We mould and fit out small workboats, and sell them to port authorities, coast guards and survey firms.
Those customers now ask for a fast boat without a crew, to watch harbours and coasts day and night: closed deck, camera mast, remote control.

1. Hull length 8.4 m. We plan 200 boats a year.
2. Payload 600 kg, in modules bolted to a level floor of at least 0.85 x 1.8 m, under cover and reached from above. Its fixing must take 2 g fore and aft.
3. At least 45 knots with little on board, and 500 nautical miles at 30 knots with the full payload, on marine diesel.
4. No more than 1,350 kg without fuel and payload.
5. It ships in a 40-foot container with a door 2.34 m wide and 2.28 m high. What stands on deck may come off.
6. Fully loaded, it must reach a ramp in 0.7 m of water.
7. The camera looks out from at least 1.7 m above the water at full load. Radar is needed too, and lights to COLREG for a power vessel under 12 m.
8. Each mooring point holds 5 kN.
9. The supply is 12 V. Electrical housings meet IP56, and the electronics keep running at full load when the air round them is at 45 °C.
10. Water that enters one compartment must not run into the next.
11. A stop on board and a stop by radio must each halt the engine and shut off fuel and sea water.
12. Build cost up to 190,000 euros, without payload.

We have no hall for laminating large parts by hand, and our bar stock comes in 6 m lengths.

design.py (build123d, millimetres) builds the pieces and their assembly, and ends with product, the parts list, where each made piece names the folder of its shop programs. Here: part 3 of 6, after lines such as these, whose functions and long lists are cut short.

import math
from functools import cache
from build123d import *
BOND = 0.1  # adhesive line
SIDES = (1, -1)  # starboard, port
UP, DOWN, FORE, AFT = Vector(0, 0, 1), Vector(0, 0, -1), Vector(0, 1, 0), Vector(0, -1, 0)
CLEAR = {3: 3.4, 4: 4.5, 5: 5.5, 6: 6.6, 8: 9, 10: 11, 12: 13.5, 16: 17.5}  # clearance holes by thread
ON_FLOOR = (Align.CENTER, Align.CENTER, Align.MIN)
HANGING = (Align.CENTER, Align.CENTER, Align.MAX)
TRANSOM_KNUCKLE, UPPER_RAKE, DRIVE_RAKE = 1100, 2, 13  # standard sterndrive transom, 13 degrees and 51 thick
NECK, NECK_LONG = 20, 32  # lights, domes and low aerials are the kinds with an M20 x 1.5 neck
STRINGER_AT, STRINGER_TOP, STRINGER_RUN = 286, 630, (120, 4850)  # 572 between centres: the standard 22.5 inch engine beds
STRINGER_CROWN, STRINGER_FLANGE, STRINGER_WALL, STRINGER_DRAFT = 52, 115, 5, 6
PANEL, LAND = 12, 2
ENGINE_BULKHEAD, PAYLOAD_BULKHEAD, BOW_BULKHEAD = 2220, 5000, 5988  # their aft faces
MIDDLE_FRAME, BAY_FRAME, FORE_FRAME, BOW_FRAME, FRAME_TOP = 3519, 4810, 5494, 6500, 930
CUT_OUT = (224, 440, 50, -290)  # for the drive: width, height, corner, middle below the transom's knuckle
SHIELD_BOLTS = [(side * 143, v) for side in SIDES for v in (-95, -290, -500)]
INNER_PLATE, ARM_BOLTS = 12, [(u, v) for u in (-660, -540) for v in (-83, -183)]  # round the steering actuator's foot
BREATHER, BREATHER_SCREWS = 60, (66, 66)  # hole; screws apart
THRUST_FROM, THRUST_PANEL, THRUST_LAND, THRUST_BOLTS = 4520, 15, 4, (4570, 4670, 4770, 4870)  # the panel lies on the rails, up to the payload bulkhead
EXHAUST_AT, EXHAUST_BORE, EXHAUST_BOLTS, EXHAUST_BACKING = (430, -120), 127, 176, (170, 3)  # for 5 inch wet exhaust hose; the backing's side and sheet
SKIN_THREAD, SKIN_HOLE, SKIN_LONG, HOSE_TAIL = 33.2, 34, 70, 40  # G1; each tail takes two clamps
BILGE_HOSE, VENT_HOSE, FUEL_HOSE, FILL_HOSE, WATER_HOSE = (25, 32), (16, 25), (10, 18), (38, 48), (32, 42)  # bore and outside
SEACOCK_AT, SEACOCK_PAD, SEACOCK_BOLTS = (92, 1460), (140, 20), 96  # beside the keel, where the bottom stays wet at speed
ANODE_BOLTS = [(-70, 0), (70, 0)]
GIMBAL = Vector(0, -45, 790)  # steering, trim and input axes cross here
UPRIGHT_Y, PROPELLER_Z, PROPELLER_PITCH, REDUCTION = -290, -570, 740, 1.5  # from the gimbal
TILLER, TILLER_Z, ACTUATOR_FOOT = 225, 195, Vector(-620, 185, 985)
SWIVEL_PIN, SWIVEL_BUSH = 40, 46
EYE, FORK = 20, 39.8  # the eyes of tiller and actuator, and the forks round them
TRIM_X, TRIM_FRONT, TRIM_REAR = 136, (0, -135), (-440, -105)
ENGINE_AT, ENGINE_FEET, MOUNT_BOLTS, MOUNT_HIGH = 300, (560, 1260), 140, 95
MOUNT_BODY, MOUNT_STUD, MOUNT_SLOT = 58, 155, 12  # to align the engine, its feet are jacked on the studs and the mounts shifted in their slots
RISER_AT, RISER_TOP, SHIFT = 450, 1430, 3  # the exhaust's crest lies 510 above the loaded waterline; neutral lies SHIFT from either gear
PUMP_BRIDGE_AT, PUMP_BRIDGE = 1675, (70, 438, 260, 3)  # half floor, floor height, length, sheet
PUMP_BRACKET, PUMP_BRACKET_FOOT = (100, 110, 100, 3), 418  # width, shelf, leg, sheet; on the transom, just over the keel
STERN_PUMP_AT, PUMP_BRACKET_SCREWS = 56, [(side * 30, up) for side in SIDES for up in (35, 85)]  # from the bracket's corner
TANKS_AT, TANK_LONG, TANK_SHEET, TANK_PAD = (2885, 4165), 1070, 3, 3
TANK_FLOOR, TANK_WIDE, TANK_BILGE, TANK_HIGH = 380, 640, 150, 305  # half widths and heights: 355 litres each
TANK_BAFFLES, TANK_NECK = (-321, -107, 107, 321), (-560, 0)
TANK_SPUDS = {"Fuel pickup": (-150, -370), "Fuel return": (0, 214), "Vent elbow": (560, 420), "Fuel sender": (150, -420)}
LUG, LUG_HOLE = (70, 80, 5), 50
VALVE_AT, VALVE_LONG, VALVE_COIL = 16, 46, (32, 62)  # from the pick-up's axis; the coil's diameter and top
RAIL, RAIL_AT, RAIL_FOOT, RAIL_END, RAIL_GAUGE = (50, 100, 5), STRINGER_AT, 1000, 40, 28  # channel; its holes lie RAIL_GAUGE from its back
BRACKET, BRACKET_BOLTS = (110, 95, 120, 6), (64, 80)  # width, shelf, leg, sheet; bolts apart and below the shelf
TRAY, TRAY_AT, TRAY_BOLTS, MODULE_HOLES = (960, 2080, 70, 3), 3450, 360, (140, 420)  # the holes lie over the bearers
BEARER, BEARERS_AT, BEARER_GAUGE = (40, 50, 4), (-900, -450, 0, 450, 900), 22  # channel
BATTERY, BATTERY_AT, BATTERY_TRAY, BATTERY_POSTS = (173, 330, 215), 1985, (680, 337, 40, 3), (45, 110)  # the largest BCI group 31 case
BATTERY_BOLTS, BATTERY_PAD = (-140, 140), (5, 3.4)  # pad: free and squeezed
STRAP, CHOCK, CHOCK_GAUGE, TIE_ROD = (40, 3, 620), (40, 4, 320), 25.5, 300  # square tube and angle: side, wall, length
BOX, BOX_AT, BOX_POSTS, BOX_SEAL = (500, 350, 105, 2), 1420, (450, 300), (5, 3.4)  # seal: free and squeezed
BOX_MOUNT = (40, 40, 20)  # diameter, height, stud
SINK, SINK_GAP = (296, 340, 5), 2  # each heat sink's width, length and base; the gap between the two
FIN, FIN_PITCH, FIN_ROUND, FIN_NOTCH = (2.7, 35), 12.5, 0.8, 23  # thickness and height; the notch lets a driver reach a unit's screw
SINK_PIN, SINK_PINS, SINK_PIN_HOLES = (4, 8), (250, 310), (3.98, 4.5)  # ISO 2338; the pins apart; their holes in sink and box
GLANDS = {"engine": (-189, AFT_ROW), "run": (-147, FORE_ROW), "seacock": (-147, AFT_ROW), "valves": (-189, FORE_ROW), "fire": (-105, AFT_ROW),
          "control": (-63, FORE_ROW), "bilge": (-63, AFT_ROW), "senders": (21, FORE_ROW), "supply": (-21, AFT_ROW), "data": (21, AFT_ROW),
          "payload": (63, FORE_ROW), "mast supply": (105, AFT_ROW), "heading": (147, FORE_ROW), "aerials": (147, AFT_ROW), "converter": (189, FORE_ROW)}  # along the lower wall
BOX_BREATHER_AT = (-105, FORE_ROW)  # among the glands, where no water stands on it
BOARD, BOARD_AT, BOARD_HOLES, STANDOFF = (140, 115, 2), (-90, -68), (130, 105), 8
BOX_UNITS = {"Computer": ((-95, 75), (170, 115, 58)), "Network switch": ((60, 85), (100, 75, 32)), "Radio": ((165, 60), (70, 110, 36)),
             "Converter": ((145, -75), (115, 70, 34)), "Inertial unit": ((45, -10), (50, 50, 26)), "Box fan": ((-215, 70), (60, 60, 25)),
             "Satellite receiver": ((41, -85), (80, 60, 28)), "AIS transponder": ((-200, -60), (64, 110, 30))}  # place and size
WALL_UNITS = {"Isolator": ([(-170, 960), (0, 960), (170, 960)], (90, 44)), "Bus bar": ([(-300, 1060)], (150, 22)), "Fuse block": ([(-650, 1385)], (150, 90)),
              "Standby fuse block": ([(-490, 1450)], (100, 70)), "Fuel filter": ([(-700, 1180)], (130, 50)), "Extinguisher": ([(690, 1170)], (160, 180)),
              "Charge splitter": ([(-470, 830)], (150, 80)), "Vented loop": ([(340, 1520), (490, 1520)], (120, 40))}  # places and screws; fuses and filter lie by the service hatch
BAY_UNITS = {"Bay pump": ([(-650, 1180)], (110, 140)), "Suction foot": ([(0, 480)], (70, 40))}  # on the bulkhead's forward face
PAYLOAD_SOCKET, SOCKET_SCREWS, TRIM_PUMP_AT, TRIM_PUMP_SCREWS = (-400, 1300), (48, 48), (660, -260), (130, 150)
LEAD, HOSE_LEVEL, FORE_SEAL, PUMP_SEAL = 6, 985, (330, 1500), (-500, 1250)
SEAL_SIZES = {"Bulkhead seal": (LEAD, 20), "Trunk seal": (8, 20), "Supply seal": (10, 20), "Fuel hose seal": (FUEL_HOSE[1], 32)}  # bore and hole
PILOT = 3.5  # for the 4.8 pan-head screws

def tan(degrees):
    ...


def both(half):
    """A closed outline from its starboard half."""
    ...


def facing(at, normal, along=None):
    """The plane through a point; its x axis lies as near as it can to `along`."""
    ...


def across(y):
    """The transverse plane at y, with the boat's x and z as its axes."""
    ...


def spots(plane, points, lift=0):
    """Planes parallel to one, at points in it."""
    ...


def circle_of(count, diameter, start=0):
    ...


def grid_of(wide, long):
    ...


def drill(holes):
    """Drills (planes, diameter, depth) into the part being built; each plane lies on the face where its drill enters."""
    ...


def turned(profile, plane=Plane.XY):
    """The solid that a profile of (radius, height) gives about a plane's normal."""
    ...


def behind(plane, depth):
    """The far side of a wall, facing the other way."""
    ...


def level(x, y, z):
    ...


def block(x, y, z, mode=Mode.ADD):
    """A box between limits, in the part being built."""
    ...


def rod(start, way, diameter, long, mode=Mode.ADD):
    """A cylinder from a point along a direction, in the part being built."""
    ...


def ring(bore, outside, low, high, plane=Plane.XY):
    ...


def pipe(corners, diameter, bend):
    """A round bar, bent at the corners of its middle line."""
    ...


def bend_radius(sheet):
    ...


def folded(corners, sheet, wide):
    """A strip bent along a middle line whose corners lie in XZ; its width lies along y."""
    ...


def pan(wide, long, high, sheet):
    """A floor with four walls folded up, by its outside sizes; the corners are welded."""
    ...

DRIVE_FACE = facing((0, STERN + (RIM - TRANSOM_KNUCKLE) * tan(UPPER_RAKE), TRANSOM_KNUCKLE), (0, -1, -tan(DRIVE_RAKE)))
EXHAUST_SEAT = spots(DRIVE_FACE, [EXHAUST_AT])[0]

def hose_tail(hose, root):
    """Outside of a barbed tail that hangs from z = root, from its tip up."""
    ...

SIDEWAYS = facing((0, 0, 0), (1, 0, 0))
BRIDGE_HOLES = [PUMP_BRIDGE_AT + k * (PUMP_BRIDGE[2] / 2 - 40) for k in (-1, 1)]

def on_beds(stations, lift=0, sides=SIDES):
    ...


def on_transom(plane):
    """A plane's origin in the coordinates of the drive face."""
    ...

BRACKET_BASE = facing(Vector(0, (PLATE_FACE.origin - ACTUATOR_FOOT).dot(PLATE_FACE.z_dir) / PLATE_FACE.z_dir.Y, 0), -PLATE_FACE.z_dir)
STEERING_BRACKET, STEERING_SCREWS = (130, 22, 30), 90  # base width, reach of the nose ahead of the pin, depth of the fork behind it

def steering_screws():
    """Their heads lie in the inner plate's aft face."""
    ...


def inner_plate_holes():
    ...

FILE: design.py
def make_inner_plate():
    """Takes the shield's bolts, and carries the steering actuator on its arm to port, which is bolted through the transom too."""
    wide, high, corner, middle = CUT_OUT
    arm, level_v = ACTUATOR_FOOT.X - 80, on_transom(steering_screws()[0])[1]
    with BuildPart() as plate:
        with BuildSketch() as outline:
            Polygon((175, -36), (175, -560), (-175, -560), (-175, -270), (arm, level_v - 75), (arm, level_v + 75), (-175, -36), align=None)
            fillet(outline.vertices(), 24)
            with Locations((0, middle - 4)):
                RectangleRounded(wide + 14, high + 8, corner - 20, mode=Mode.SUBTRACT)
            with Locations(*SHIELD_BOLTS, *ARM_BOLTS):
                Circle(CLEAR[12] / 2, mode=Mode.SUBTRACT)
        extrude(amount=INNER_PLATE, dir=DOWN)
        planes, diameter, depth, _, head = inner_plate_holes()[0]
        with Locations(*planes):
            CounterSinkHole(diameter / 2, head / 2, depth, 90)
    return plate.part


def steering_bracket_plan():
    wide, nose, _ = STEERING_BRACKET
    back = math.floor(BRACKET_BASE.origin.Y - FORK / 2 * tan(DRIVE_RAKE)) - 1
    with BuildSketch() as plan:
        Polygon(*both([(wide / 2, back), (wide / 2, back + 44), (12, nose)]), align=None)
        fillet([v for v in plan.vertices() if v.Y > back + 1], 16)
    return plan.sketch


def steering_bracket_holes():
    return [(spots(BRACKET_BASE, [(-STEERING_SCREWS / 2, 0), (STEERING_SCREWS / 2, 0)]), 12, 26, "blind tap", 6)]


def make_steering_bracket():
    """Built about the actuator's pin."""
    with BuildPart() as bracket:
        add(steering_bracket_plan())
        extrude(amount=FORK / 2, both=True)
        split(bisect_by=BRACKET_BASE, keep=Keep.BOTTOM)
        block((-80, 80), (-STEERING_BRACKET[2], 40), (-EYE / 2 - 0.3, EYE / 2 + 0.3), Mode.SUBTRACT)
        Cylinder(8, 2 * FORK, mode=Mode.SUBTRACT)
        drill(steering_bracket_holes())
    return bracket.part


# ================================================================ fuel tanks
TANK_Z = STRINGER_TOP + TANK_PAD


def tank_section(inset):
    """Starboard corners of the shell's section, before bending radii, `inset` from the outside."""
    slope = math.atan2(TANK_BILGE, TANK_WIDE - TANK_FLOOR)
    return [(TANK_FLOOR - inset * math.tan(slope / 2), inset), (TANK_WIDE - inset, TANK_BILGE + inset * math.tan(math.pi / 4 - slope / 2)), (TANK_WIDE - inset, TANK_HIGH)]


TANK_LINE = [(-x, z) for x, z in tank_section(TANK_SHEET / 2)[::-1]] + tank_section(TANK_SHEET / 2)


def make_tank_shell():
    return folded(TANK_LINE, TANK_SHEET, TANK_LONG)


def make_tank_end():
    with BuildPart() as end:
        with BuildSketch() as outline:
            Polygon(*both(tank_section(0)), align=None)
            fillet([v for v in outline.vertices() if v.Y < TANK_HIGH - 1], bend_radius(TANK_SHEET) + TANK_SHEET)
        extrude(amount=TANK_SHEET / 2, both=True)
    return end.part


def make_tank_baffle():
    """Stays floor and top; fuel passes at the foot and air at the upper corners."""
    with BuildPart() as baffle:
        with BuildSketch() as outline:
            Polygon(*both([*tank_section(TANK_SHEET + BOND)[:2], (TANK_WIDE - TANK_SHEET - BOND, TANK_HIGH - BOND)]), align=None)
            fillet(outline.vertices(), 60)
            with Locations((0, 0)):
                Circle(40, mode=Mode.SUBTRACT)
            with Locations((0, 160)), GridLocations(280, 0, 4, 1):
                Circle(60, mode=Mode.SUBTRACT)
        extrude(amount=TANK_SHEET / 2, both=True)
    return baffle.part


FILLER, SPUD = (48, FILL_HOSE[0], 32, 70), (32, 16, 16)  # filler: collar, tail, bore, height; spud: outside, thread, height
ELBOW_AT = HOSE_LEVEL - TANK_Z - TANK_HIGH - TANK_SHEET - SPUD[2]


def make_tank_top():
    with BuildPart() as top:
        with BuildSketch():
            Rectangle(2 * TANK_WIDE, TANK_LONG + 2 * TANK_SHEET)
            with Locations(TANK_NECK):
                Circle(FILLER[2] / 2 + 1, mode=Mode.SUBTRACT)
            with Locations(*TANK_SPUDS.values()):
                Circle(SPUD[1] / 2 + 1, mode=Mode.SUBTRACT)
        extrude(amount=TANK_SHEET)
    return top.part


def angle_line(shelf, leg, sheet):
    """Middle line of an angle whose outer faces are x = 0 and z = 0."""
    return [(sheet / 2, leg), (sheet / 2, sheet / 2), (shelf, sheet / 2)]


LUG_LINE = angle_line(LUG[1], LUG[1], LUG[2])


def tank_lug_holes():
    return [([level(LUG_HOLE, 0, LUG[2])], CLEAR[12], LUG[2] + 1)]


def make_tank_lug():
    with BuildPart() as lug:
        add(folded(LUG_LINE, LUG[2], LUG[0]))
        drill(tank_lug_holes())
    return lug.part


def make_tank_pad():
    with BuildPart() as pad:
        Box(70, TANK_LONG - 20, TANK_PAD, align=ON_FLOOR)
    return pad.part


def filler_profile():
    collar, tail, _, high = FILLER
    return [(collar / 2, 0), (collar / 2, 12), (tail / 2, 12), (tail / 2, high - 14), (tail / 2 + 1, high - 10), (tail / 2 + 1, high - 7), (tail / 2 - 1, high)]

def make_filler_neck():
    """With a bead for the 38 mm fill hose, and room for two clamps."""
    return turned([(FILLER[2] / 2, 0), *filler_profile(), (FILLER[2] / 2, FILLER[3])])


def make_tank_spud():
    """Tapped M16 x 1.5."""
    outside, thread, high = SPUD
    return turned([(thread / 2, 0), (outside / 2, 0), (outside / 2, high - 1), (outside / 2 - 1, high), (thread / 2, high)])


def tank_fitting(dip, hose=None):
    """Screws into a spud; an elbow's hose tail points aft."""
    with BuildPart() as part:
        with BuildSketch():
            RegularPolygon(12, 6, major_radius=False)
        extrude(amount=40 if hose else 18)
        Cylinder(SPUD[1] / 2, 14, align=HANGING)
        Cylinder(5, dip, align=HANGING)
        if hose:
            bore = 0.75 * hose[0]
            add(turned([(0, -12 - HOSE_TAIL), *hose_tail(hose, -12), (hose[0] / 2, 0), (0, 0)], facing((0, 0, ELBOW_AT), FORE)))
            rod((0, 0, ELBOW_AT), AFT, bore, 12 + HOSE_TAIL, Mode.SUBTRACT)
            rod((0, 0, ELBOW_AT + 8), DOWN, bore + 0.5, dip + ELBOW_AT + 8, Mode.SUBTRACT)
    return part.part


VALVE_SEAT = facing((0, -VALVE_AT, ELBOW_AT), AFT)
VALVE_THREAD = (13.2, 9, 1.337)  # G1/4: diameter, length, pitch


def make_fuel_pickup():
    """A dip tube and an elbow, with a G1/4 nipple for the valve."""
    diameter, long, _ = VALVE_THREAD
    with BuildPart() as pickup:
        add(tank_fitting(TANK_HIGH))
        add(turned([(0, 0), (11, 0), (11, ELBOW_AT + 11), (0, ELBOW_AT + 11)]))
        add([ring(0, 18, -VALVE_AT, 0, VALVE_SEAT), ring(0, diameter, 0, long, VALVE_SEAT)])
        add(ring(0, 7.5, -VALVE_AT, long, VALVE_SEAT), mode=Mode.SUBTRACT)
        rod((0, 0, ELBOW_AT + 6), DOWN, 8, TANK_HIGH + ELBOW_AT + 6, Mode.SUBTRACT)
    return pickup.part


def make_fuel_valve():
    """Shut unless the run circuit holds it open; the fuel runs along z, and the coil stands along y."""
    diameter, long, _ = VALVE_THREAD
    with BuildPart() as valve:
        block((-13, 13), (-12, 13), (0, VALVE_LONG))
        rod((0, 13, VALVE_LONG / 2), FORE, VALVE_COIL[0], VALVE_COIL[1] - 13)
        add(turned([(0, -VALVE_LONG - HOSE_TAIL), *hose_tail(FUEL_HOSE, -VALVE_LONG), (FUEL_HOSE[0] / 2, -VALVE_LONG), (0, -VALVE_LONG)], behind(Plane.XY, 0)))
        Cylinder(diameter / 2, long + 2, align=ON_FLOOR, mode=Mode.SUBTRACT)
        Cylinder(3.75, VALVE_LONG + HOSE_TAIL, align=ON_FLOOR, mode=Mode.SUBTRACT)
    return valve.part


def make_fuel_return():
    """It ends above the fuel, so that a burst hose can't siphon."""
    return tank_fitting(10, FUEL_HOSE)


def make_vent_elbow():
    return tank_fitting(10, VENT_HOSE)


def make_fuel_sender():
    return tank_fitting(TANK_HIGH - 5)


def on_tanks(points, lift=0):
    return [p for y in TANKS_AT for p in spots(level(0, y, TANK_Z + TANK_HIGH + TANK_SHEET), points, lift)]


# ================================================================ payload bay
RAIL_RUN = (ENGINE_BULKHEAD + PANEL + 18, PAYLOAD_BULKHEAD - 18)
RAIL_WALLS = [(ENGINE_BULKHEAD + PANEL, 1), (MIDDLE_FRAME + PANEL, 1), (PAYLOAD_BULKHEAD, -1)]  # the faces that take brackets, and the way they look
RAIL_BOLTS = [y + way * (RAIL_END + 18) for y, way in RAIL_WALLS]
RAIL_TOP = RAIL_FOOT + RAIL[1]
TRAY_FOOT, BEARER_STATIONS, BEARER_HALF = RAIL_TOP + BEARER[1], [TRAY_AT + y for y in BEARERS_AT], TRAY[0] / 2 - 10
BRACKET_LINE = angle_line(*BRACKET[1:])


def on_rails(stations, z):
    return [level(side * RAIL_AT, y, z) for y in stations for side in SIDES]


def channel(sizes, run, holes):
    """Along y, with its back on x = 0."""
    wide, high, wall = sizes
    with BuildPart() as bar:
        with BuildSketch(across(run[0])):
            Rectangle(wide, high, align=(Align.MIN, Align.CENTER))
            with Locations((wall, 0)):
                Rectangle(wide, high - 2 * wall, align=(Align.MIN, Align.CENTER), mode=Mode.SUBTRACT)
        extrude(amount=run[1] - run[0], dir=FORE)
        drill(holes)
    return bar.part


def payload_rail_holes():
    return [([level(RAIL_GAUGE, y, RAIL[1] / 2) for y in (*RAIL_BOLTS, *BEARER_STATIONS, *THRUST_BOLTS)], CLEAR[10], RAIL[1] + 2)]


def make_payload_rail():
    return channel(RAIL, RAIL_RUN, payload_rail_holes())


def tray_bearer_holes():
    """Through both flanges for the rails; through the upper one, over captive nuts, for the tray and the user's modules."""
    at = lambda places: [level(BEARER_GAUGE, side * y, BEARER[1] / 2) for y in places for side in SIDES]
    return [(at([RAIL_AT]), CLEAR[10], BEARER[1] + 2), (at([TRAY_BOLTS, *MODULE_HOLES]), CLEAR[10], BEARER[2] + 4)]


def make_tray_bearer():
    return channel(BEARER, (-BEARER_HALF, BEARER_HALF), tray_bearer_holes())


def rail_bracket_holes():
    sheet = BRACKET[3]
    return [([level(RAIL_END + 18, 0, sheet)], CLEAR[10], sheet + 1),
            ([facing((sheet, k * BRACKET_BOLTS[0] / 2, BRACKET_BOLTS[1]), (1, 0, 0)) for k in (-1, 1)], CLEAR[10], sheet + 1)]


def make_rail_bracket():
    with BuildPart() as bracket:
        add(folded(BRACKET_LINE, BRACKET[3], BRACKET[0]))
        drill(rail_bracket_holes())
    return bracket.part


def payload_tray_holes():
    """Over each bearer, two for the tray's bolts and four for the user's modules."""
    return [([level(side * x, y, TRAY[3]) for y in BEARERS_AT for x in (TRAY_BOLTS, *MODULE_HOLES) for side in SIDES], CLEAR[10], TRAY[3] + 1)]


def make_payload_tray():
    with BuildPart() as tray:
        add(pan(*TRAY))
        drill(payload_tray_holes())
    return tray.part


# ================================================================ bilge, batteries and electronics box
BRIDGE_HALF = [(STRINGER_AT + 36, STRINGER_TOP + PUMP_BRIDGE[3] / 2), (STRINGER_AT - STRINGER_CROWN - 14, STRINGER_TOP + PUMP_BRIDGE[3] / 2),
               (PUMP_BRIDGE[0], PUMP_BRIDGE[1] - PUMP_BRIDGE[3] / 2)]
BRIDGE_LINE = [(-x, z) for x, z in BRIDGE_HALF] + BRIDGE_HALF[::-1]
PUMP_SCREWS, PUMP_PILOT = (76, 76), PILOT + 0.3


def pump_screws(feet, lift=0):
    return [p for foot in feet for p in spots(foot, grid_of(*PUMP_SCREWS), lift)]


def pump_bridge_holes():
    sheet = PUMP_BRIDGE[3]
    return [(on_beds([y - PUMP_BRIDGE_AT for y in BRIDGE_HOLES], sheet), CLEAR[12], sheet + 1), (pump_screws([level(0, 0, PUMP_BRIDGE[1])]), PUMP_PILOT, sheet + 1)]


def make_pump_bridge():
    with BuildPart() as bridge:
        add(folded(BRIDGE_LINE, PUMP_BRIDGE[3], PUMP_BRIDGE[2]))
        drill(pump_bridge_holes())
    return bridge.part


def pump_bracket_line():
    _, shelf, leg, sheet = PUMP_BRACKET
    rake, knee = math.radians(DRIVE_RAKE), sheet / 2 * tan((90 - DRIVE_RAKE) / 2)
    return [(knee - leg * math.sin(rake), sheet / 2 + leg * math.cos(rake)), (knee, sheet / 2), (shelf, sheet / 2)]


def pump_bracket_holes():
    sheet, leg = PUMP_BRACKET[3], facing((0, 0, 0), (1, 0, tan(DRIVE_RAKE)))
    return [(spots(leg, PUMP_BRACKET_SCREWS, sheet), CLEAR[5], sheet + 1), (pump_screws([level(STERN_PUMP_AT, 0, sheet)]), PUMP_PILOT, sheet + 1)]


def make_pump_bracket():
    """The boat trims by the stern, so one pump stands at the transom; built about its outer corner, with the level shelf along x."""
    with BuildPart() as bracket:
        add(folded(pump_bracket_line(), PUMP_BRACKET[3], PUMP_BRACKET[0]))
        drill(pump_bracket_holes())
    return bracket.part


def battery_tray_holes():
    sheet = BATTERY_TRAY[3]
    return [([level(side * STRINGER_AT, y, sheet) for y in (*BATTERY_BOLTS, 0) for side in SIDES], CLEAR[12], sheet + 1)]


def make_battery_tray():
    with BuildPart() as tray:
        add(pan(*BATTERY_TRAY))
        drill(battery_tray_holes())
    return tray.part


BATTERY_FOOT = STRINGER_TOP + BATTERY_TRAY[3]
STRAP_FOOT = BATTERY_FOOT + BATTERY[2] + BATTERY_PAD[1]


def battery_chock_holes():
    return [([level(CHOCK_GAUGE, y, CHOCK[1]) for y in (*BATTERY_BOLTS, 0)], CLEAR[12], CHOCK[1] + 3)]


def make_battery_chock():
    """Keeps the batteries from sliding athwart."""
    side, wall, long = CHOCK
    with BuildPart() as chock:
        with BuildSketch(Plane.XZ):
            Polygon((0, 0), (side, 0), (side, wall), (wall, wall), (wall, side), (0, side), align=None)
        extrude(amount=long / 2, both=True)
        drill(battery_chock_holes())
    return chock.part


def battery_strap_holes():
    return [([level(side * STRINGER_AT, 0, STRAP[0]) for side in SIDES], CLEAR[12], STRAP[0] + 3)]


def make_battery_strap():
    """Two tie rods draw it down on the batteries."""
    side, wall, long = STRAP
    with BuildPart() as strap:
        with BuildSketch(Plane.YZ), Locations((0, side / 2)):
            Rectangle(side, side)
            Rectangle(side - 2 * wall, side - 2 * wall, mode=Mode.SUBTRACT)
        extrude(amount=long / 2, both=True)
        drill(battery_strap_holes())
    return strap.part


def make_battery_pad():
    with BuildPart() as pad:
        Box(3 * BATTERY[0] - 19, STRAP[0] - 4, BATTERY_PAD[0], align=ON_FLOOR)
    return pad.part


# The box hangs on the cool side of the engine bulkhead, under the payload cover. The units' screws draw their bases, the box's back and two heat sinks together.
# The bay's air rises between the fins, and a fan inside carries the rest of the 95 W to walls and lid; box, lid and sinks are anodised black.
# The units lie on thermal paste. The sinks are bonded all over with heat-conducting, neutral-cure silicone, which also seals screws and pins. Neither film is drawn
BOX_BACK = facing((0, ENGINE_BULKHEAD + PANEL + BOX_MOUNT[1] + SINK[2], BOX_AT), FORE, (-1, 0, 0))
BOX_FLOOR = BOX_BACK.offset(BOX[3])
POST_LONG = BOX[2] - BOX[3] + BOX_SEAL[1]
BOX_LID = (BOX[0] + 11, BOX[1] + 11, 24, BOX[3])


def unit_screws(name):
    (u, v), (wide, high, _) = BOX_UNITS[name]
    return [(u + du, v + dv) for du, dv in grid_of(wide - 16, high - 16)]


BOARD_SCREWS = [*grid_of(*BOARD_HOLES), (0, 0)]


def board_posts():
    return [(BOARD_AT[0] + u, BOARD_AT[1] + v) for u, v in BOARD_SCREWS]


def gland_seats():
    """In the box's own coordinates, on its lower wall; the last is the breather's."""
    return [facing((u, -BOX[1] / 2, w), AFT) for u, w in (*GLANDS.values(), BOX_BREATHER_AT)]


def electronics_box_holes():
    inside = lambda points: spots(Plane.XY, points, BOX[3])
    through = BOX[3] + 1
    return [(inside(grid_of(*BOX_POSTS)), CLEAR[8], through), (inside([p for name in BOX_UNITS for p in unit_screws(name)]), CLEAR[4], through),
            (inside(board_posts()), 4.2, through), (gland_seats(), NECK + 0.5, through), (inside(grid_of(*SINK_PINS)), SINK_PIN_HOLES[1], through)]


def make_electronics_box():
    with BuildPart() as box:
        add(pan(*BOX))
        drill(electronics_box_holes())
    return box.part


# The heat sinks are built in the box's own coordinates, whose x points to port.
def sink_fins():
    """How far each fin stands from the box's middle; a lane stays free for the rubber mounts."""
    places = [(k + 0.5) * FIN_PITCH for k in range(round(SINK[0] / FIN_PITCH))]
    return [u for u in places if abs(u - BOX_POSTS[0] / 2) > BOX_MOUNT[0] / 2]


def sink_section(side):
    (wide, _, base), (thick, high), edge = SINK, FIN, SINK_GAP / 2
    fin = [(-thick / 2, -base), (-thick / 2, -base - high), (thick / 2, -base - high), (thick / 2, -base)]
    outline = [(edge, 0), (edge, -base), *((at + u, w) for at in sink_fins() for u, w in fin), (edge + wide, -base), (edge + wide, 0)]
    with BuildSketch(Plane.XZ) as section:
        Polygon(*[(-side * u, w) for u, w in outline], align=None)
        fillet(section.vertices(), FIN_ROUND)
    return section.sketch


def sink_holes(side):
    """For the mounts' studs, the units' screws and the pins."""
    sets = ((grid_of(*BOX_POSTS), CLEAR[8]), ([p for name in BOX_UNITS for p in unit_screws(name)], CLEAR[4]), (grid_of(*SINK_PINS), SINK_PIN_HOLES[0]))
    return [([behind(level(u, v, 0), SINK[2]) for u, v in points if side * u < 0], diameter, SINK[2] + 1) for points, diameter in sets]


def fin_notches(side):
    """Each takes out the fins on both sides of a screw."""
    screws = [seat.origin for seat in sink_holes(side)[1][0]]
    return [(round(p.X / FIN_PITCH) * FIN_PITCH, p.Y) for p in screws if any(abs(abs(p.X) - u) < FIN_PITCH for u in sink_fins())]


def heat_sink(side):
    with BuildPart() as sink:
        extrude(sink_section(side), amount=SINK[1] / 2, both=True)
        with Locations((0, 0, -SINK[2])), Locations(*fin_notches(side)):
            Box(2 * FIN_PITCH, FIN_NOTCH, FIN[1] + 1, align=HANGING, mode=Mode.SUBTRACT)
        drill(sink_holes(side))
    return sink.part


def make_heat_sink_starboard():
    return heat_sink(1)


def make_heat_sink_port():
    return heat_sink(-1)


def make_sink_pin():
    with BuildPart() as pin:
        Cylinder(SINK_PIN[0] / 2, SINK_PIN[1], align=ON_FLOOR)
        chamfer(pin.edges().filter_by(GeomType.CIRCLE), 0.4)
    return pin.part


def box_lid_holes():
    return [(spots(Plane.XY, grid_of(*BOX_POSTS), BOX[3]), CLEAR[8], BOX[3] + 1)]


def make_box_lid():
    with BuildPart() as lid:
        add(pan(*BOX_LID))
        drill(box_lid_holes())
    return lid.part


def make_box_gasket():
    with BuildPart() as gasket:
        with BuildSketch():
            RectangleRounded(BOX[0] + 2, BOX[1] + 2, 2)
            RectangleRounded(BOX[0] - 24, BOX[1] - 24, 6, mode=Mode.SUBTRACT)
        extrude(amount=BOX_SEAL[0])
    return gasket.part


POST, POST_THREAD = 16, 16


def box_post_holes():
    return [([behind(Plane.XY, 0), level(0, 0, POST_LONG)], 8, POST_THREAD, "blind tap", 4)]


def make_box_post():
    """Tapped M8 at both ends: the rubber mount below, the lid's screw above."""
    with BuildPart() as post:
        Cylinder(POST / 2, POST_LONG, align=ON_FLOOR)
        drill(box_post_holes())
    return post.part


def make_control_board():
    with BuildPart() as board:
        with BuildSketch():
            Rectangle(*BOARD[:2])
            with Locations(*BOARD_SCREWS):
                Circle(1.6, mode=Mode.SUBTRACT)
        extrude(amount=BOARD[2])
    return board.part


def box_unit(name, fins=0):
    wide, high, deep = BOX_UNITS[name][1]
    with BuildPart() as unit:
        with BuildSketch():
            RectangleRounded(wide, high, 4)
        extrude(amount=deep)
        if fins:
            with Locations((0, 0, deep)), GridLocations(wide / (fins + 1), 0, fins, 1):
                Box(wide / (fins + 1) - 3, high + 2, 20, mode=Mode.SUBTRACT)
        drill([(spots(Plane.XY, grid_of(wide - 16, high - 16)), 4, 10)])
    return unit.part


def make_computer():
    return box_unit("Computer", 14)


def make_network_switch():
    return box_unit("Network switch")


def make_radio():
    return box_unit("Radio", 6)


def make_converter():
    return box_unit("Converter", 9)


def make_inertial_unit():
    return box_unit("Inertial unit")


def make_satellite_receiver():
    return box_unit("Satellite receiver")


def make_ais_transponder():
    return box_unit("AIS transponder")


def make_box_fan():
    with BuildPart() as fan:
        add(box_unit("Box fan"))
        add(ring(20, 42, 12, 30), mode=Mode.SUBTRACT)  # it draws in at the top
        block((10, 31), (-15, 15), (12, 22), Mode.SUBTRACT)  # and blows toward the computer's side
    return fan.part


def make_box_mount():
    diameter, high, stud = BOX_MOUNT
    with BuildPart() as mount:
        Cylinder(diameter / 2, high, align=HANGING)
        Cylinder(4, stud, align=ON_FLOOR)
        drill([([level(0, 0, -high)], 8, 10)])
    return mount.part


def make_cable_gland():
    with BuildPart() as gland:
        add(turned([(0, -14), (NECK / 2, -14), (NECK / 2, 0), (11, 0), (11, 20), (8, 25), (0, 25)]))
        with BuildSketch():
            RegularPolygon(12, 6, major_radius=False)
        extrude(amount=5)
        Cylinder(6.5, 60, mode=Mode.SUBTRACT)
    return gland.part


def make_box_breather():
    """Evens out the pressure in the sealed box; its membrane isn't drawn"""
    with BuildPart() as plug:
        add(turned([(0, -14), (NECK / 2, -14), (NECK / 2, 0), (11, 0), (11, 10), (9, 12), (0, 12)]))
        with BuildSketch():
            RegularPolygon(12, 6, major_radius=False)
        extrude(amount=5)
        rod((0, 0, 10), DOWN, 13, 24, Mode.SUBTRACT)
        rod((-12, 0, 7.5), (1, 0, 0), 3, 24, Mode.SUBTRACT)
    return plug.part


def bulkhead_seal(name):
    """A rubber plug, tight on its lead or hose and in the hole."""
    bore, hole = (size / 2 for size in SEAL_SIZES[name])
    return turned([(bore, -PANEL - 4), (hole - 1, -PANEL - 4), (hole + 1, -PANEL), (hole, -PANEL), (hole, 0), (hole + 4, 0), (hole + 4, 3), (bore, 3)])


def make_bulkhead_seal():
    return bulkhead_seal("Bulkhead seal")


def make_fuel_hose_seal():
    return bulkhead_seal("Fuel hose seal")


def make_trunk_seal():
    return bulkhead_seal("Trunk seal")


def make_supply_seal():
    return bulkhead_seal("Supply seal")


def make_battery():
    wide, long, high = BATTERY
    with BuildPart() as battery:
        Box(wide, long, high, align=ON_FLOOR)
        fillet(battery.edges(), 6)
        with Locations((0, BATTERY_POSTS[1], high)), GridLocations(2 * BATTERY_POSTS[0], 0, 2, 1):
            Cylinder(9, 18, align=ON_FLOOR)
    return battery.part


def foot_plate(screws):
    """The 3 mm foot of a bought unit, with its four holes, in the part being built."""
    Box(screws[0] + 18, screws[1] + 18, 3, align=ON_FLOOR)
    drill([(spots(Plane.XY, grid_of(*screws), 3), 5.2, 4)])


def make_breather():
    """Its spigot lies in the bulkhead's hole. A membrane under the cap passes air both ways, and no water; it isn't drawn"""
    with BuildPart() as breather:
        foot_plate(BREATHER_SCREWS)
        Cylinder(BREATHER / 2 + 4, 18, align=ON_FLOOR)
        add(turned([(0, -PANEL), (BREATHER / 2 - 1.3, -PANEL), (BREATHER / 2 - 0.3, 1 - PANEL), (BREATHER / 2 - 0.3, 0), (0, 0)]))
        rod((0, 0, 15), DOWN, BREATHER - 6, 15 + PANEL, Mode.SUBTRACT)
        with Locations((0, 0, 11)), PolarLocations(BREATHER / 2, 4):
            Box(20, 24, 5, mode=Mode.SUBTRACT)
    return breather.part


def make_isolator():
    with BuildPart() as switch:
        foot_plate(WALL_UNITS["Isolator"][1])
        Box(68, 62, 36, align=ON_FLOOR)
        Cylinder(24, 56, align=ON_FLOOR)
    return switch.part


def make_bus_bar():
    with BuildPart() as bar:
        foot_plate(WALL_UNITS["Bus bar"][1])
        Box(130, 28, 16, align=ON_FLOOR)
        with GridLocations(22, 0, 6, 1):
            Cylinder(5, 34, align=ON_FLOOR)
    return bar.part


def make_fuse_block():
    with BuildPart() as fuses:
        foot_plate(WALL_UNITS["Fuse block"][1])
        Box(130, 100, 40, align=ON_FLOOR)
    return fuses.part


def make_standby_fuse_block():
    with BuildPart() as fuses:
        foot_plate(WALL_UNITS["Standby fuse block"][1])
        Box(84, 80, 36, align=ON_FLOOR)
    return fuses.part


def make_charge_splitter():
    with BuildPart() as splitter:
        foot_plate(WALL_UNITS["Charge splitter"][1])
        Box(130, 98, 50, align=ON_FLOOR)
        with Locations((0, 0, 50)), GridLocations(16, 0, 8, 1):
            Box(8, 100, 24, mode=Mode.SUBTRACT)
    return splitter.part


def make_fuel_filter():
    with BuildPart() as unit:
        foot_plate(WALL_UNITS["Fuel filter"][1])
        block((-52, 52), (-25, 25), (0, 115))
        add(turned([(0, 0), (48, 0), (48, 130), (40, 136), (40, 185), (8, 205), (8, 222), (0, 222)], facing((0, -25, 62), AFT)))
    return unit.part


def make_extinguisher():
    with BuildPart() as unit:
        rod((0, -190, 76), FORE, 140, 380)
        fillet(unit.edges().filter_by(GeomType.CIRCLE), 40)
        rod((0, 180, 76), FORE, 34, 60)
        rod((0, 212, 76), (-1, 0, 0), 22, 45)  # pressure switch
        foot_plate(WALL_UNITS["Extinguisher"][1])
        with GridLocations(0, 150, 1, 2):
            Box(70, 25, 30, align=ON_FLOOR)
    return unit.part


def make_trim_pump():
    with BuildPart() as pump:
        foot_plate(TRIM_PUMP_SCREWS)
        block((-52, 52), (-20, 25), (0, 115))
        rod((0, 0, 62), AFT, 84, 135)
        rod((0, 0, 62), FORE, 100, 135)
    return pump.part


def make_payload_socket():
    with BuildPart() as socket:
        foot_plate(SOCKET_SCREWS)
        add(turned([(0, -PANEL - 14), (14.5, -PANEL - 14), (14.5, 0), (20, 0), (20, 30), (16, 30), (16, 12), (0, 12)]))
    return socket.part


PUMP_TAIL = facing((0, 0, 70), (1, 0, 1)).offset(100)


def make_bilge_pump():
    with BuildPart() as pump:
        add(turned([(0, 0), (45, 0), (45, 40), (40, 60), (34, 60), (34, 135), (0, 135)]))
        fillet(pump.edges().sort_by(Axis.Z)[-1], 12)
        foot_plate(PUMP_SCREWS)
        rod(PUMP_TAIL.origin, -PUMP_TAIL.z_dir, BILGE_HOSE[0], 100)
    return pump.part


LOOP_LEGS, LOOP_TAILS, WALL_HOSE = 70, -70, 45  # the legs apart, and their ends; how far a unit's hoses stand off the wall
BAY_PUMP_TAILS, FOOT_TAIL = (-150, 110), 80


def make_vented_loop():
    """The valve on its crest lets air in when the pump stops, so that the line can't siphon."""
    leg = LOOP_LEGS / 2
    with BuildPart() as loop:
        foot_plate(WALL_UNITS["Vented loop"][1])
        add(pipe([(x, y, WALL_HOSE) for x, y in ((-leg, LOOP_TAILS), (-leg, 40), (leg, 40), (leg, LOOP_TAILS))], BILGE_HOSE[0], leg - 1))
        block((-leg, leg), (-10, -4), (0, WALL_HOSE))
        rod((0, 45, WALL_HOSE), FORE, 22, 35)
    return loop.part


def make_bay_pump():
    """Self-priming, with a valve at either port; it starts every few minutes, and runs on while it draws water. It and its strainer lie within reach of the payload opening."""
    low, high = BAY_PUMP_TAILS
    with BuildPart() as pump:
        foot_plate(BAY_UNITS["Bay pump"][1])
        block((-42, 42), (-55, 55), (0, 75))
        Cylinder(40, 150, align=ON_FLOOR)
        rod((0, low, WALL_HOSE), FORE, BILGE_HOSE[0], high - low)
        rod((0, -85, WALL_HOSE - 20), UP, 50, 100)
    return pump.part


def make_suction_foot():
    """An open bell mouth over the keel, with no screen and nothing that moves."""
    with BuildPart() as foot:
        foot_plate(BAY_UNITS["Suction foot"][1])
        Box(8, 40, WALL_HOSE - 11, align=ON_FLOOR)
        add(turned([(17, -68), (19, -68), (BILGE_HOSE[0] / 2, -45), (BILGE_HOSE[0] / 2, FOOT_TAIL), (10, FOOT_TAIL), (10, -45)], facing((0, 0, WALL_HOSE), FORE)))
    return foot.part


def make_anode():
    with BuildPart() as anode:
        with BuildSketch():
            SlotOverall(116, 64)
        extrude(amount=24, taper=10)
        Box(160, 24, 3, align=ON_FLOOR)
        drill([(spots(Plane.XY, ANODE_BOLTS, 3), CLEAR[6], 4)])
    return anode.part


def make_sea_inlet():
    """Its slotted scoop looks forward, along x, so that the boat's speed feeds the pump."""
    with BuildPart() as inlet:
        with BuildSketch(), Locations((35, 0)):
            SlotOverall(150, 76)
        extrude(amount=3)
        for wall, mode in ((0, Mode.ADD), (3, Mode.SUBTRACT)):
            with BuildSketch(Plane.XZ):
                Polygon((wall - 28, 3), (95 - 4 * wall, 3), (10, 28 - wall), (wall - 22, 28 - wall), align=None)
            extrude(amount=25 - wall, both=True, mode=mode)
        with Locations((50, 0, 3)), GridLocations(0, 11, 1, 4):
            Box(64, 6, 30, align=ON_FLOOR, mode=Mode.SUBTRACT)
        Cylinder(21, 70, align=HANGING)
        rod((0, 0, 4), DOWN, WATER_HOSE[0], 80, Mode.SUBTRACT)
    return inlet.part


def seacock_bolts(plane, lift=0):
    return spots(plane, circle_of(3, SEACOCK_BOLTS), lift)


def make_seacock_block():
    """Bonded to the hull; seacock or strainer is bolted to its inserts."""
    diameter, high = SEACOCK_PAD
    with BuildPart() as pad:
        add(ring(43, diameter, 0, high))
        drill([(seacock_bolts(Plane.XY, high), 8, high - 3)])
    return pad.part


SEACOCK_TAIL = level(0, 0, 180)
STRAINER_AXIS, STRAINER_TAILS = 75, [level(u, 105, 175) for u in (-25, 25)]  # inlet and outlet


def make_seacock():
    """Flanged ball valve; its spindle points aft."""
    flange, tail = SEACOCK_BOLTS / 2 + 12, WATER_HOSE[0] / 2
    with BuildPart() as cock:
        add(turned([(21, 0), (flange, 0), (flange, 10), (29, 10), (29, 55), (36, 62), (36, 100), (27, 108), (27, 125), (tail, 125), (tail, SEACOCK_TAIL.origin.Z), (tail - 2, SEACOCK_TAIL.origin.Z), (tail - 2, 60), (21, 60)]))
        rod((-30, 0, 80), (-1, 0, 0), 30, 14)
        drill([(seacock_bolts(Plane.XY, 10), CLEAR[8], 11)])
    return cock.part


def make_seacock_actuator():
    """It holds the valve open while the run circuit is live, and its spring shuts it."""
    with BuildPart() as actuator:
        block((-124, -44), (-34, 34), (45, 135))
        fillet(actuator.edges().filter_by(Axis.X), 10)
    return actuator.part


def make_strainer():
    """Its lid lies above the waterline, under the service hatch; y points up."""
    with BuildPart() as strainer:
        Cylinder(SEACOCK_BOLTS / 2 + 12, 10, align=ON_FLOOR)
        add(pipe([(0, 0, 5), (0, 0, STRAINER_AXIS), (0, 75, STRAINER_AXIS)], 26, 30))
        add(turned([(0, 66), (48, 66), (58, 76), (58, 215), (64, 215), (64, 231), (12, 235), (12, 250), (0, 250)], facing((0, 0, STRAINER_AXIS), FORE)))
        for tail in STRAINER_TAILS:
            rod(tail.origin, DOWN, WATER_HOSE[0], 75)
        drill([(seacock_bolts(Plane.XY, 10), CLEAR[8], 11)])
    return strainer.part


# Outlet, hose and clamps are built on the outlet's seat, square to the transom: the run falls toward the stern.
EXHAUST_RUN, EXHAUST_GRIP, EXHAUST_HUMP = (-75, -295), 60, (76, 20)  # the hose's ends, how far it goes over each pipe, and its hump's length and height
EXHAUST_MOUTH = Plane((0, 0, 45)).rotated((-DRIVE_RAKE - 10, 0, 0))  # it leans back, so that the flap's weight shuts it
FLAP_HINGE = facing(EXHAUST_MOUTH.from_local_coords((0, 78, 4)), (1, 0, 0))


def make_exhaust_outlet():
    with BuildPart() as outlet:
        add(ring(0, EXHAUST_BORE, EXHAUST_RUN[0] - EXHAUST_GRIP, 100))
        split(bisect_by=EXHAUST_MOUTH, keep=Keep.BOTTOM)
        Cylinder(EXHAUST_BOLTS / 2 + 11, 3, align=ON_FLOOR)
        Cylinder(EXHAUST_BORE / 2 - 1.5, 400, mode=Mode.SUBTRACT)
        with Locations((0, FLAP_HINGE.origin.Y, 0)), GridLocations(44, 0, 2, 1):  # lugs
            Box(3, 12, FLAP_HINGE.origin.Z + 6, align=ON_FLOOR)
        add(ring(0, 5, -22, 22, FLAP_HINGE))
        drill([(spots(Plane.XY, circle_of(4, EXHAUST_BOLTS, 45), 3), CLEAR[6], 4)])
    return outlet.part


def make_exhaust_flap():
    """Keeps a following sea out; the exhaust lifts it."""
    with BuildPart() as flap:
        with BuildSketch(EXHAUST_MOUTH):
            Circle(71)
            Rectangle(40, 78, align=(Align.CENTER, Align.MIN))
        extrude(amount=1.5)
        add(ring(0, 8.5, -20.3, 20.3, FLAP_HINGE))
        add(ring(0, 5.2, -21, 21, FLAP_HINGE), mode=Mode.SUBTRACT)
    return flap.part


def make_exhaust_backing():
    """Spreads the outlet's four nuts over the core."""
    side, sheet = EXHAUST_BACKING
    with BuildPart() as backing:
        with BuildSketch():
            RectangleRounded(side, side, 20)
            Circle(EXHAUST_BORE / 2 + 2, mode=Mode.SUBTRACT)
            with Locations(*circle_of(4, EXHAUST_BOLTS, 45)):
                Circle(CLEAR[6] / 2, mode=Mode.SUBTRACT)
        extrude(amount=sheet)
    return backing.part


def make_exhaust_hose():
    """Its hump gives as the engine moves on its mounts."""
    aft, fore = EXHAUST_RUN
    middle, (long, high) = (aft + fore) / 2, EXHAUST_HUMP
    walls = (EXHAUST_BORE - 0.5) / 2, EXHAUST_BORE / 2 + 6
    with BuildPart() as hose:
        with BuildSketch(Plane.XZ):
            with BuildLine():
                for r, half in zip(walls, (long / 2 - 3, long / 2)):
                    Line((r, aft), (r, middle + half))
                    ThreePointArc((r, middle + half), (r + high, middle), (r, middle - half))
                    Line((r, middle - half), (r, fore))
                for z in EXHAUST_RUN:
                    Line((walls[0], z), (walls[1], z))
            make_face()
        revolve(axis=Axis.Z)
    return hose.part


def worm_clamp(over):
    with BuildPart() as clamp:
        add(ring(over - 0.4, over + 1.6, -6, 6))
        rod((-13, over / 2 + 5, 0), (1, 0, 0), 10, 26)
    return clamp.part


def make_hose_clamp():
    return worm_clamp(EXHAUST_BORE + 12)


# ================================================================ diesel engine: one bought unit, built about the crank at its aft face
AXIAL = facing((0, 0, 0), FORE)
ENGINE_PLACE = Vector(0, ENGINE_AT, GIMBAL.Z)
FOOT_Z = STRINGER_TOP + MOUNT_HIGH - GIMBAL.Z


def spline_shaft(plane, diameter, low, high, play=0):
    """A shaft with six straight splines; with play, the hole for it."""
    with BuildPart() as shaft:
        with BuildSketch(plane.offset(low)):
            Circle(diameter / 2 - 2.5 + play)
            with PolarLocations(0, 3, 90):
                Rectangle(diameter - 1 + 2 * play, diameter / 5 + 2 * play)
        extrude(amount=high - low)
    return shaft.part


def make_engine():
    with BuildPart() as engine:
        for half, (aft, fore), low, high, corner in ((140, (120, 1040), -90, 290, 20), (122, (140, 1020), 290, 400, 15), (115, (260, 1000), -215, -90, 35)):  # block, head, sump
            with BuildSketch(Plane.XY.offset(low)):
                with Locations((0, (aft + fore) / 2)):
                    RectangleRounded(2 * half, fore - aft, corner)
            extrude(amount=high - low)
        add(turned([(170, 0), (190, 0), (190, 70), (150, 122), (0, 122), (0, 60), (170, 60)], AXIAL))  # flywheel housing
        for y in ENGINE_FEET:
            block((-STRINGER_AT - 36, STRINGER_AT + 36), (y - ENGINE_AT - 42, y - ENGINE_AT + 42), (FOOT_Z, FOOT_Z + 20))
            with BuildSketch(across(y - ENGINE_AT)):
                Polygon(*both([(245, FOOT_Z + 20), (140, 20)]), align=None)
            extrude(amount=8, both=True)
        with Locations((0, 580, 150)), GridLocations(0, 140, 1, 6):  # cylinders
            Cylinder(78, 270)
        with Locations((0, 580, 130)), GridLocations(0, 140, 1, 7):  # ribs
            Box(300, 12, 300)
        add(ring(0, 70.2, 0, 1100, AXIAL), mode=Mode.SUBTRACT)
        drill([([level(side * STRINGER_AT, y - ENGINE_AT, FOOT_Z + 20) for y in ENGINE_FEET for side in SIDES], CLEAR[16], 21)])
    return engine.part


def make_rocker_cover():
    with BuildPart() as cover:
        block((-105, 105), (155, 1005), (400, 480))
        fillet([e for e in cover.edges() if e.center().Z > 401], 28)
        with Locations((0, 580, 480)), GridLocations(0, 140, 1, 6):  # injectors
            Cylinder(20, 24)
    return cover.part


def make_turbocharger():
    """With exhaust manifold, air filter and the high riser; the cooling water joins the gas past its crest."""
    spigot, way = EXHAUST_SEAT.offset(EXHAUST_RUN[1] + EXHAUST_GRIP).origin - ENGINE_PLACE, -EXHAUST_SEAT.z_dir
    y, crest = RISER_AT - ENGINE_AT, RISER_TOP - GIMBAL.Z
    with BuildPart() as turbo:
        block((122, 215), (230, 1000), (305, 385))
        with Locations(facing((255, 330, 420), FORE), facing((255, 440, 420), FORE)):
            Torus(52, 36)
        rod((255, 250, 420), FORE, 90, 250)
        rod((255, 490, 420), FORE, 150, 170)
        add(pipe([spigot, spigot + way * (y - spigot.Y) / way.Y, (spigot.X, y, crest), (255, y, crest), (255, y, 420), (255, 270, 420)], EXHAUST_BORE, 80))
        rod(spigot, way, EXHAUST_BORE - 8, 110, Mode.SUBTRACT)
    return turbo.part

def make_heat_exchanger():
    with BuildPart() as cooler:
        add(turned([(0, 420), (50, 420), (66, 450), (66, 990), (50, 1020), (0, 1020)], facing((226, 0, 215), FORE)))
        for y in (510, 930):
            block((140, 200), (y - 20, y + 20), (185, 245))
        rod((226, 960, 215), DOWN, 60, 130)  # sea-water pump
        rod((226, 960, 110), FORE, WATER_HOSE[0], 70)
    return cooler.part


def make_charge_cooler():
    with BuildPart() as cooler:
        block((-300, -122), (260, 900), (300, 440))
        fillet(cooler.edges().filter_by(Axis.Y).group_by(Axis.X)[0], 35)
    return cooler.part


def make_engine_control_unit():
    with BuildPart() as unit:
        block((-215, -150), (420, 700), (140, 296))
        fillet(unit.edges().filter_by(Axis.X), 14)
    return unit.part


def make_alternator():
    with BuildPart() as alternator:
        add(turned([(0, 880), (55, 880), (70, 900), (70, 1020), (50, 1045), (12, 1045), (12, 1060), (34, 1060), (34, 1090), (0, 1090)], facing((-232, 0, 190), FORE)))
        block((-190, -140), (910, 950), (170, 210))
    return alternator.part


def make_starter():
    with BuildPart() as starter:
        rod((-205, 130, 75), FORE, 90, 230)
        rod((-205, 150, 135), FORE, 50, 110)
        block((-190, -140), (190, 230), (55, 95))
    return starter.part


def make_flywheel():
    """With the coupler's shell, the crankshaft and its pulley."""
    return turned([(0, 42), (50, 42), (50, 25), (100, 25), (100, -5), (110, -5), (110, 25), (160, 25), (160, 59.8), (35, 59.8), (35, 1040.2), (85, 1040.2), (85, 1090), (0, 1090)], AXIAL)


def make_coupler_rubber():
    """Vulcanised to shell and hub; it gives as the engine moves on its mounts."""
    return ring(90, 200, -5, 22, AXIAL)


def make_coupler_hub():
    """The drive's input shaft floats in its splines."""
    with BuildPart() as hub:
        add(ring(0, 90, -50, 22, AXIAL))
        add(spline_shaft(AXIAL, 30, -50, 22, 0.05), mode=Mode.SUBTRACT)
    return hub.part


def make_engine_mount():
    with BuildPart() as mount:
        with BuildSketch():
            RectangleRounded(72, MOUNT_BOLTS + 40, 20)
            with GridLocations(0, MOUNT_BOLTS, 1, 2):
                SlotCenterToCenter(MOUNT_SLOT, CLEAR[12], mode=Mode.SUBTRACT)
        extrude(amount=8)
        add(turned([(0, 8), (36, 8), (34, MOUNT_BODY - 7), (26, MOUNT_BODY), (8, MOUNT_BODY), (8, MOUNT_STUD - 1), (7, MOUNT_STUD), (0, MOUNT_STUD)]))
    return mount.part


# ================================================================ sterndrive: one bought unit, built about the gimbal
SHIELD_FACE = Plane(DRIVE_FACE.origin - GIMBAL, DRIVE_FACE.x_dir, DRIVE_FACE.z_dir)
UPRIGHT = level(0, UPRIGHT_Y, 0)
PROPELLER_AXIS = facing((0, 0, PROPELLER_Z), FORE)
RING_HIGH, MITRE, CROWN_GEAR = 150, 52, 50  # half height of the gimbal ring; pitch radii of the upper gears and the lower wheels
LOWER_PINION = CROWN_GEAR / REDUCTION
INPUT_BEARINGS, UPRIGHT_BEARINGS, OUTER_BEARINGS, SEALS = (-213, -171), (77, -77, -492), (-362, -425), (-448, -458)
FRONT_HUB, REAR_HUB, YOKE_EYE = (-590, -473), (-720, -606), 37
INNER_SHAFT, OUTER_SHAFT = (35, 34, 24), (55, 53, 48)  # journal, splines, thread; 560 N m shears the inner one's core with 120 MPa
INNER_BEARINGS, INNER_SEAL = (-340, -450), -464
CUP, SHIFT_ROD, SHIFT_POCKET, SHIFT_LEAD = (35.4, 50), -410, (-425, 84), (-50, 78)  # the gears' cups from the input axis; pocket: middle, top


def make_transom_shield():
    with BuildPart() as shield:
        with BuildSketch(SHIELD_FACE) as flange:
            with Locations((0, -305)):
                RectangleRounded(350, 590, 80)
        extrude(amount=40)
        with BuildSketch(SHIELD_FACE.offset(16)):
            with Locations((0, -305)):
                RectangleRounded(324, 564, 67)
            with Locations(*SHIELD_BOLTS):
                Circle(16, mode=Mode.SUBTRACT)
        extrude(amount=30, mode=Mode.SUBTRACT)
        with BuildSketch(Plane.XY.offset(RING_HIGH + 0.2)):  # hood over the upper pin and the tiller
            Circle(48)
            Polygon(*both([(41, -25), (126, 110)]), align=None)
        extrude(amount=88)
        with BuildSketch(Plane.XY.offset(-RING_HIGH - 0.2)):  # lug of the lower pin
            Circle(36)
            Polygon(*both([(35, -8), (75, 190)]), align=None)
        extrude(amount=42, dir=DOWN)
        split(bisect_by=SHIELD_FACE, keep=Keep.TOP)
        add(ring(0, 104, 92, 150, AXIAL))
        add(turned([(0, 80), (40, 80), (40, 112), (36, 112), (36, 131), (25, 131), (25, 160), (0, 160)], AXIAL), mode=Mode.SUBTRACT)
        with BuildSketch(Plane.XY.offset(TILLER_Z - EYE / 2 - 2)):
            Circle(34)
            Polygon(*both([(29, -17), (98, 108)]), align=None)
        extrude(amount=EYE + 4, mode=Mode.SUBTRACT)
        add([ring(0, SWIVEL_BUSH, RING_HIGH, 228), ring(0, SWIVEL_BUSH, -200, -RING_HIGH)], mode=Mode.SUBTRACT)
        drill([(spots(SHIELD_FACE, SHIELD_BOLTS), 12, 30)])
    return shield.part


def make_swivel_bush():
    return ring(SWIVEL_PIN + 0.1, SWIVEL_BUSH, 0, 32)


def make_gimbal_bearing():
    return ring(30.1, 72, 112, 131, AXIAL)


def make_bellows():
    folds = [(52 + 8 * (k % 2), 92 - 220 * k / 14) for k in range(15)]
    return turned([*folds, *((r - 3, y) for r, y in folds[::-1])], AXIAL)


def make_gimbal_ring():
    """Its swivel pins are of 17-4PH, and the upper one is splined for the tiller; they are drawn in one with it"""
    shoulder = TILLER_Z - EYE / 2
    with BuildPart() as gimbal:
        with BuildSketch(Plane.XZ):
            RectangleRounded(270, 2 * RING_HIGH, 95)
            RectangleRounded(200, 232, 50, mode=Mode.SUBTRACT)  # the bell housing's arms pass its corners at full trim
        extrude(amount=25, both=True)
        add([ring(0, SWIVEL_PIN, 140, shoulder), spline_shaft(Plane.XY, SWIVEL_PIN, shoulder, 226), ring(0, SWIVEL_PIN, -186, -140)])
        anchor = facing((0, *TRIM_FRONT), (1, 0, 0))
        add([ring(0, 28, -TRIM_X + 14, TRIM_X - 14, anchor), ring(0, 20, -TRIM_X - 20, TRIM_X + 20, anchor)])
        add([ring(0, 30, side * (TRIM_X + 14), side * (TRIM_X + 20), anchor) for side in SIDES])
        add(ring(0, 28.1, -140, 140, SIDEWAYS), mode=Mode.SUBTRACT)
    return gimbal.part


def make_tiller():
    with BuildPart() as tiller:
        with BuildSketch(Plane.XY.offset(TILLER_Z)):
            Circle(30)
            Polygon(*both([(22, 0), (16, TILLER)]), align=None)
            with Locations((0, TILLER)):
                Circle(19)
                Circle(10, mode=Mode.SUBTRACT)
        extrude(amount=EYE / 2, both=True)
        add(spline_shaft(Plane.XY.offset(TILLER_Z), SWIVEL_PIN, -EYE, EYE, 0.05), mode=Mode.SUBTRACT)
    return tiller.part


def make_tiller_bush():
    return ring(16.05, 20, -EYE / 2, EYE / 2)


def make_bell_housing():
    with BuildPart() as bell:
        with BuildSketch(across(-128)):
            with Locations((0, -10)):
                RectangleRounded(199.6, 196, 40)
            Circle(40, mode=Mode.SUBTRACT)
            with Locations(SHIFT_LEAD):
                Circle(4.5, mode=Mode.SUBTRACT)
        extrude(amount=22)
        for side in SIDES:
            with BuildSketch(Plane.YZ.offset(side * 90.8)):
                Circle(34)
                Polygon((0, 34), (-130, 46), (-130, -60), (0, -34), align=None)
            extrude(amount=9, both=True)
            add(turned([(0, 99), (14, 99), (14, 135.2), (26, 135.2), (26, 148), (0, 150)], facing((0, 0, 0), (side, 0, 0))))  # hinge pin and trim sender
    return bell.part


def make_upper_housing():
    with BuildPart() as housing:
        for z, fore, aft, half, corner in ((118, -185, -440, 60, 45), (88, -150, -490, 88, 58), (-110, -150, -520, 88, 58), (-200, -140, -560, 56, 44)):
            with BuildSketch(Plane.XY.offset(z)):
                with Locations((0, (fore + aft) / 2)):
                    RectangleRounded(2 * half, fore - aft, corner)
        loft(ruled=True)
        block((-78, 78), (-215, -150), (-100, 80))
        anchor = facing((0, *TRIM_REAR), (1, 0, 0))
        add([ring(0, 34, -TRIM_X + 14, TRIM_X - 14, anchor), ring(0, 20, -TRIM_X - 20, TRIM_X + 20, anchor)])
        add([ring(0, 30, side * (TRIM_X + 14), side * (TRIM_X + 20), anchor) for side in SIDES])
        add(turned([(0, 90), (31, 90), (31, 68), (72, 68), (72, -68), (31, -68), (31, -86), (18, -86), (18, -205), (0, -205)], UPRIGHT), mode=Mode.SUBTRACT)
        add(turned([(0, -140), (36, -140), (36, -222), (58, -222), (58, -260), (0, -260)], AXIAL), mode=Mode.SUBTRACT)
        with BuildSketch(level(0, *SHIFT_POCKET)):
            RectangleRounded(120, 90, 30)
        extrude(amount=-160, mode=Mode.SUBTRACT)
        block((-12, 12), (SHIFT_POCKET[0], UPRIGHT_Y), (-12, 12), Mode.SUBTRACT)  # for the fork
        rod((SHIFT_LEAD[0], -140, SHIFT_LEAD[1]), AFT, 9, 270, Mode.SUBTRACT)
    return housing.part


def foil(z, fore, aft, half):
    with BuildSketch(Plane.XY.offset(z)) as section:
        with BuildLine():
            for side in SIDES:
                ThreePointArc((0, fore), (side * half, (fore + aft) / 2), (0, aft))
        make_face()
    return section.sketch


def make_lower_housing():
    with BuildPart() as housing:
        loft([foil(-200, -128, -600, 52), foil(-350, -120, -640, 46)])
        loft([foil(-350, -120, -468, 45), foil(PROPELLER_Z, -100, -466, 42)])
        loft([foil(PROPELLER_Z - 30, -150, -462, 10), foil(-GIMBAL.Z, -350, -455, 4)])  # skeg
        with BuildSketch(Plane.XY.offset(-355)) as plate:  # anti-ventilation plate
            Polygon(*both([(20, -105), (110, -400), (125, -760)]), align=None)
            fillet(plate.vertices(), 18)
        extrude(amount=10)
        with BuildSketch(Plane(PROPELLER_AXIS.origin, (1, 0, 0), UP)):  # torpedo
            with BuildLine():
                nose = TangentArc((62, -270), (0, -60), tangent=(0, 1))
                Polyline(nose @ 1, (0, -470), (62, -470), nose @ 0)
            make_face()
        revolve(axis=Axis(PROPELLER_AXIS.origin, FORE))
        add(turned([(0, -195), (18, -195), (18, -483), (31, -483), (31, -501), (37, -501), (37, -550), (0, -550)], UPRIGHT), mode=Mode.SUBTRACT)
        add(turned([(0, -220), (26, -220), (26, -240), (54, -240), (54, -352), (45, -352), (45, -440), (36, -440), (36, -475), (0, -475)], PROPELLER_AXIS), mode=Mode.SUBTRACT)
        with Locations(*[facing((side * 36, -190, z), (side, 0, 0)) for side in SIDES for z in range(-480, -399, 20)]):  # water inlets
            Box(30, 9, 30, mode=Mode.SUBTRACT)
    return housing.part
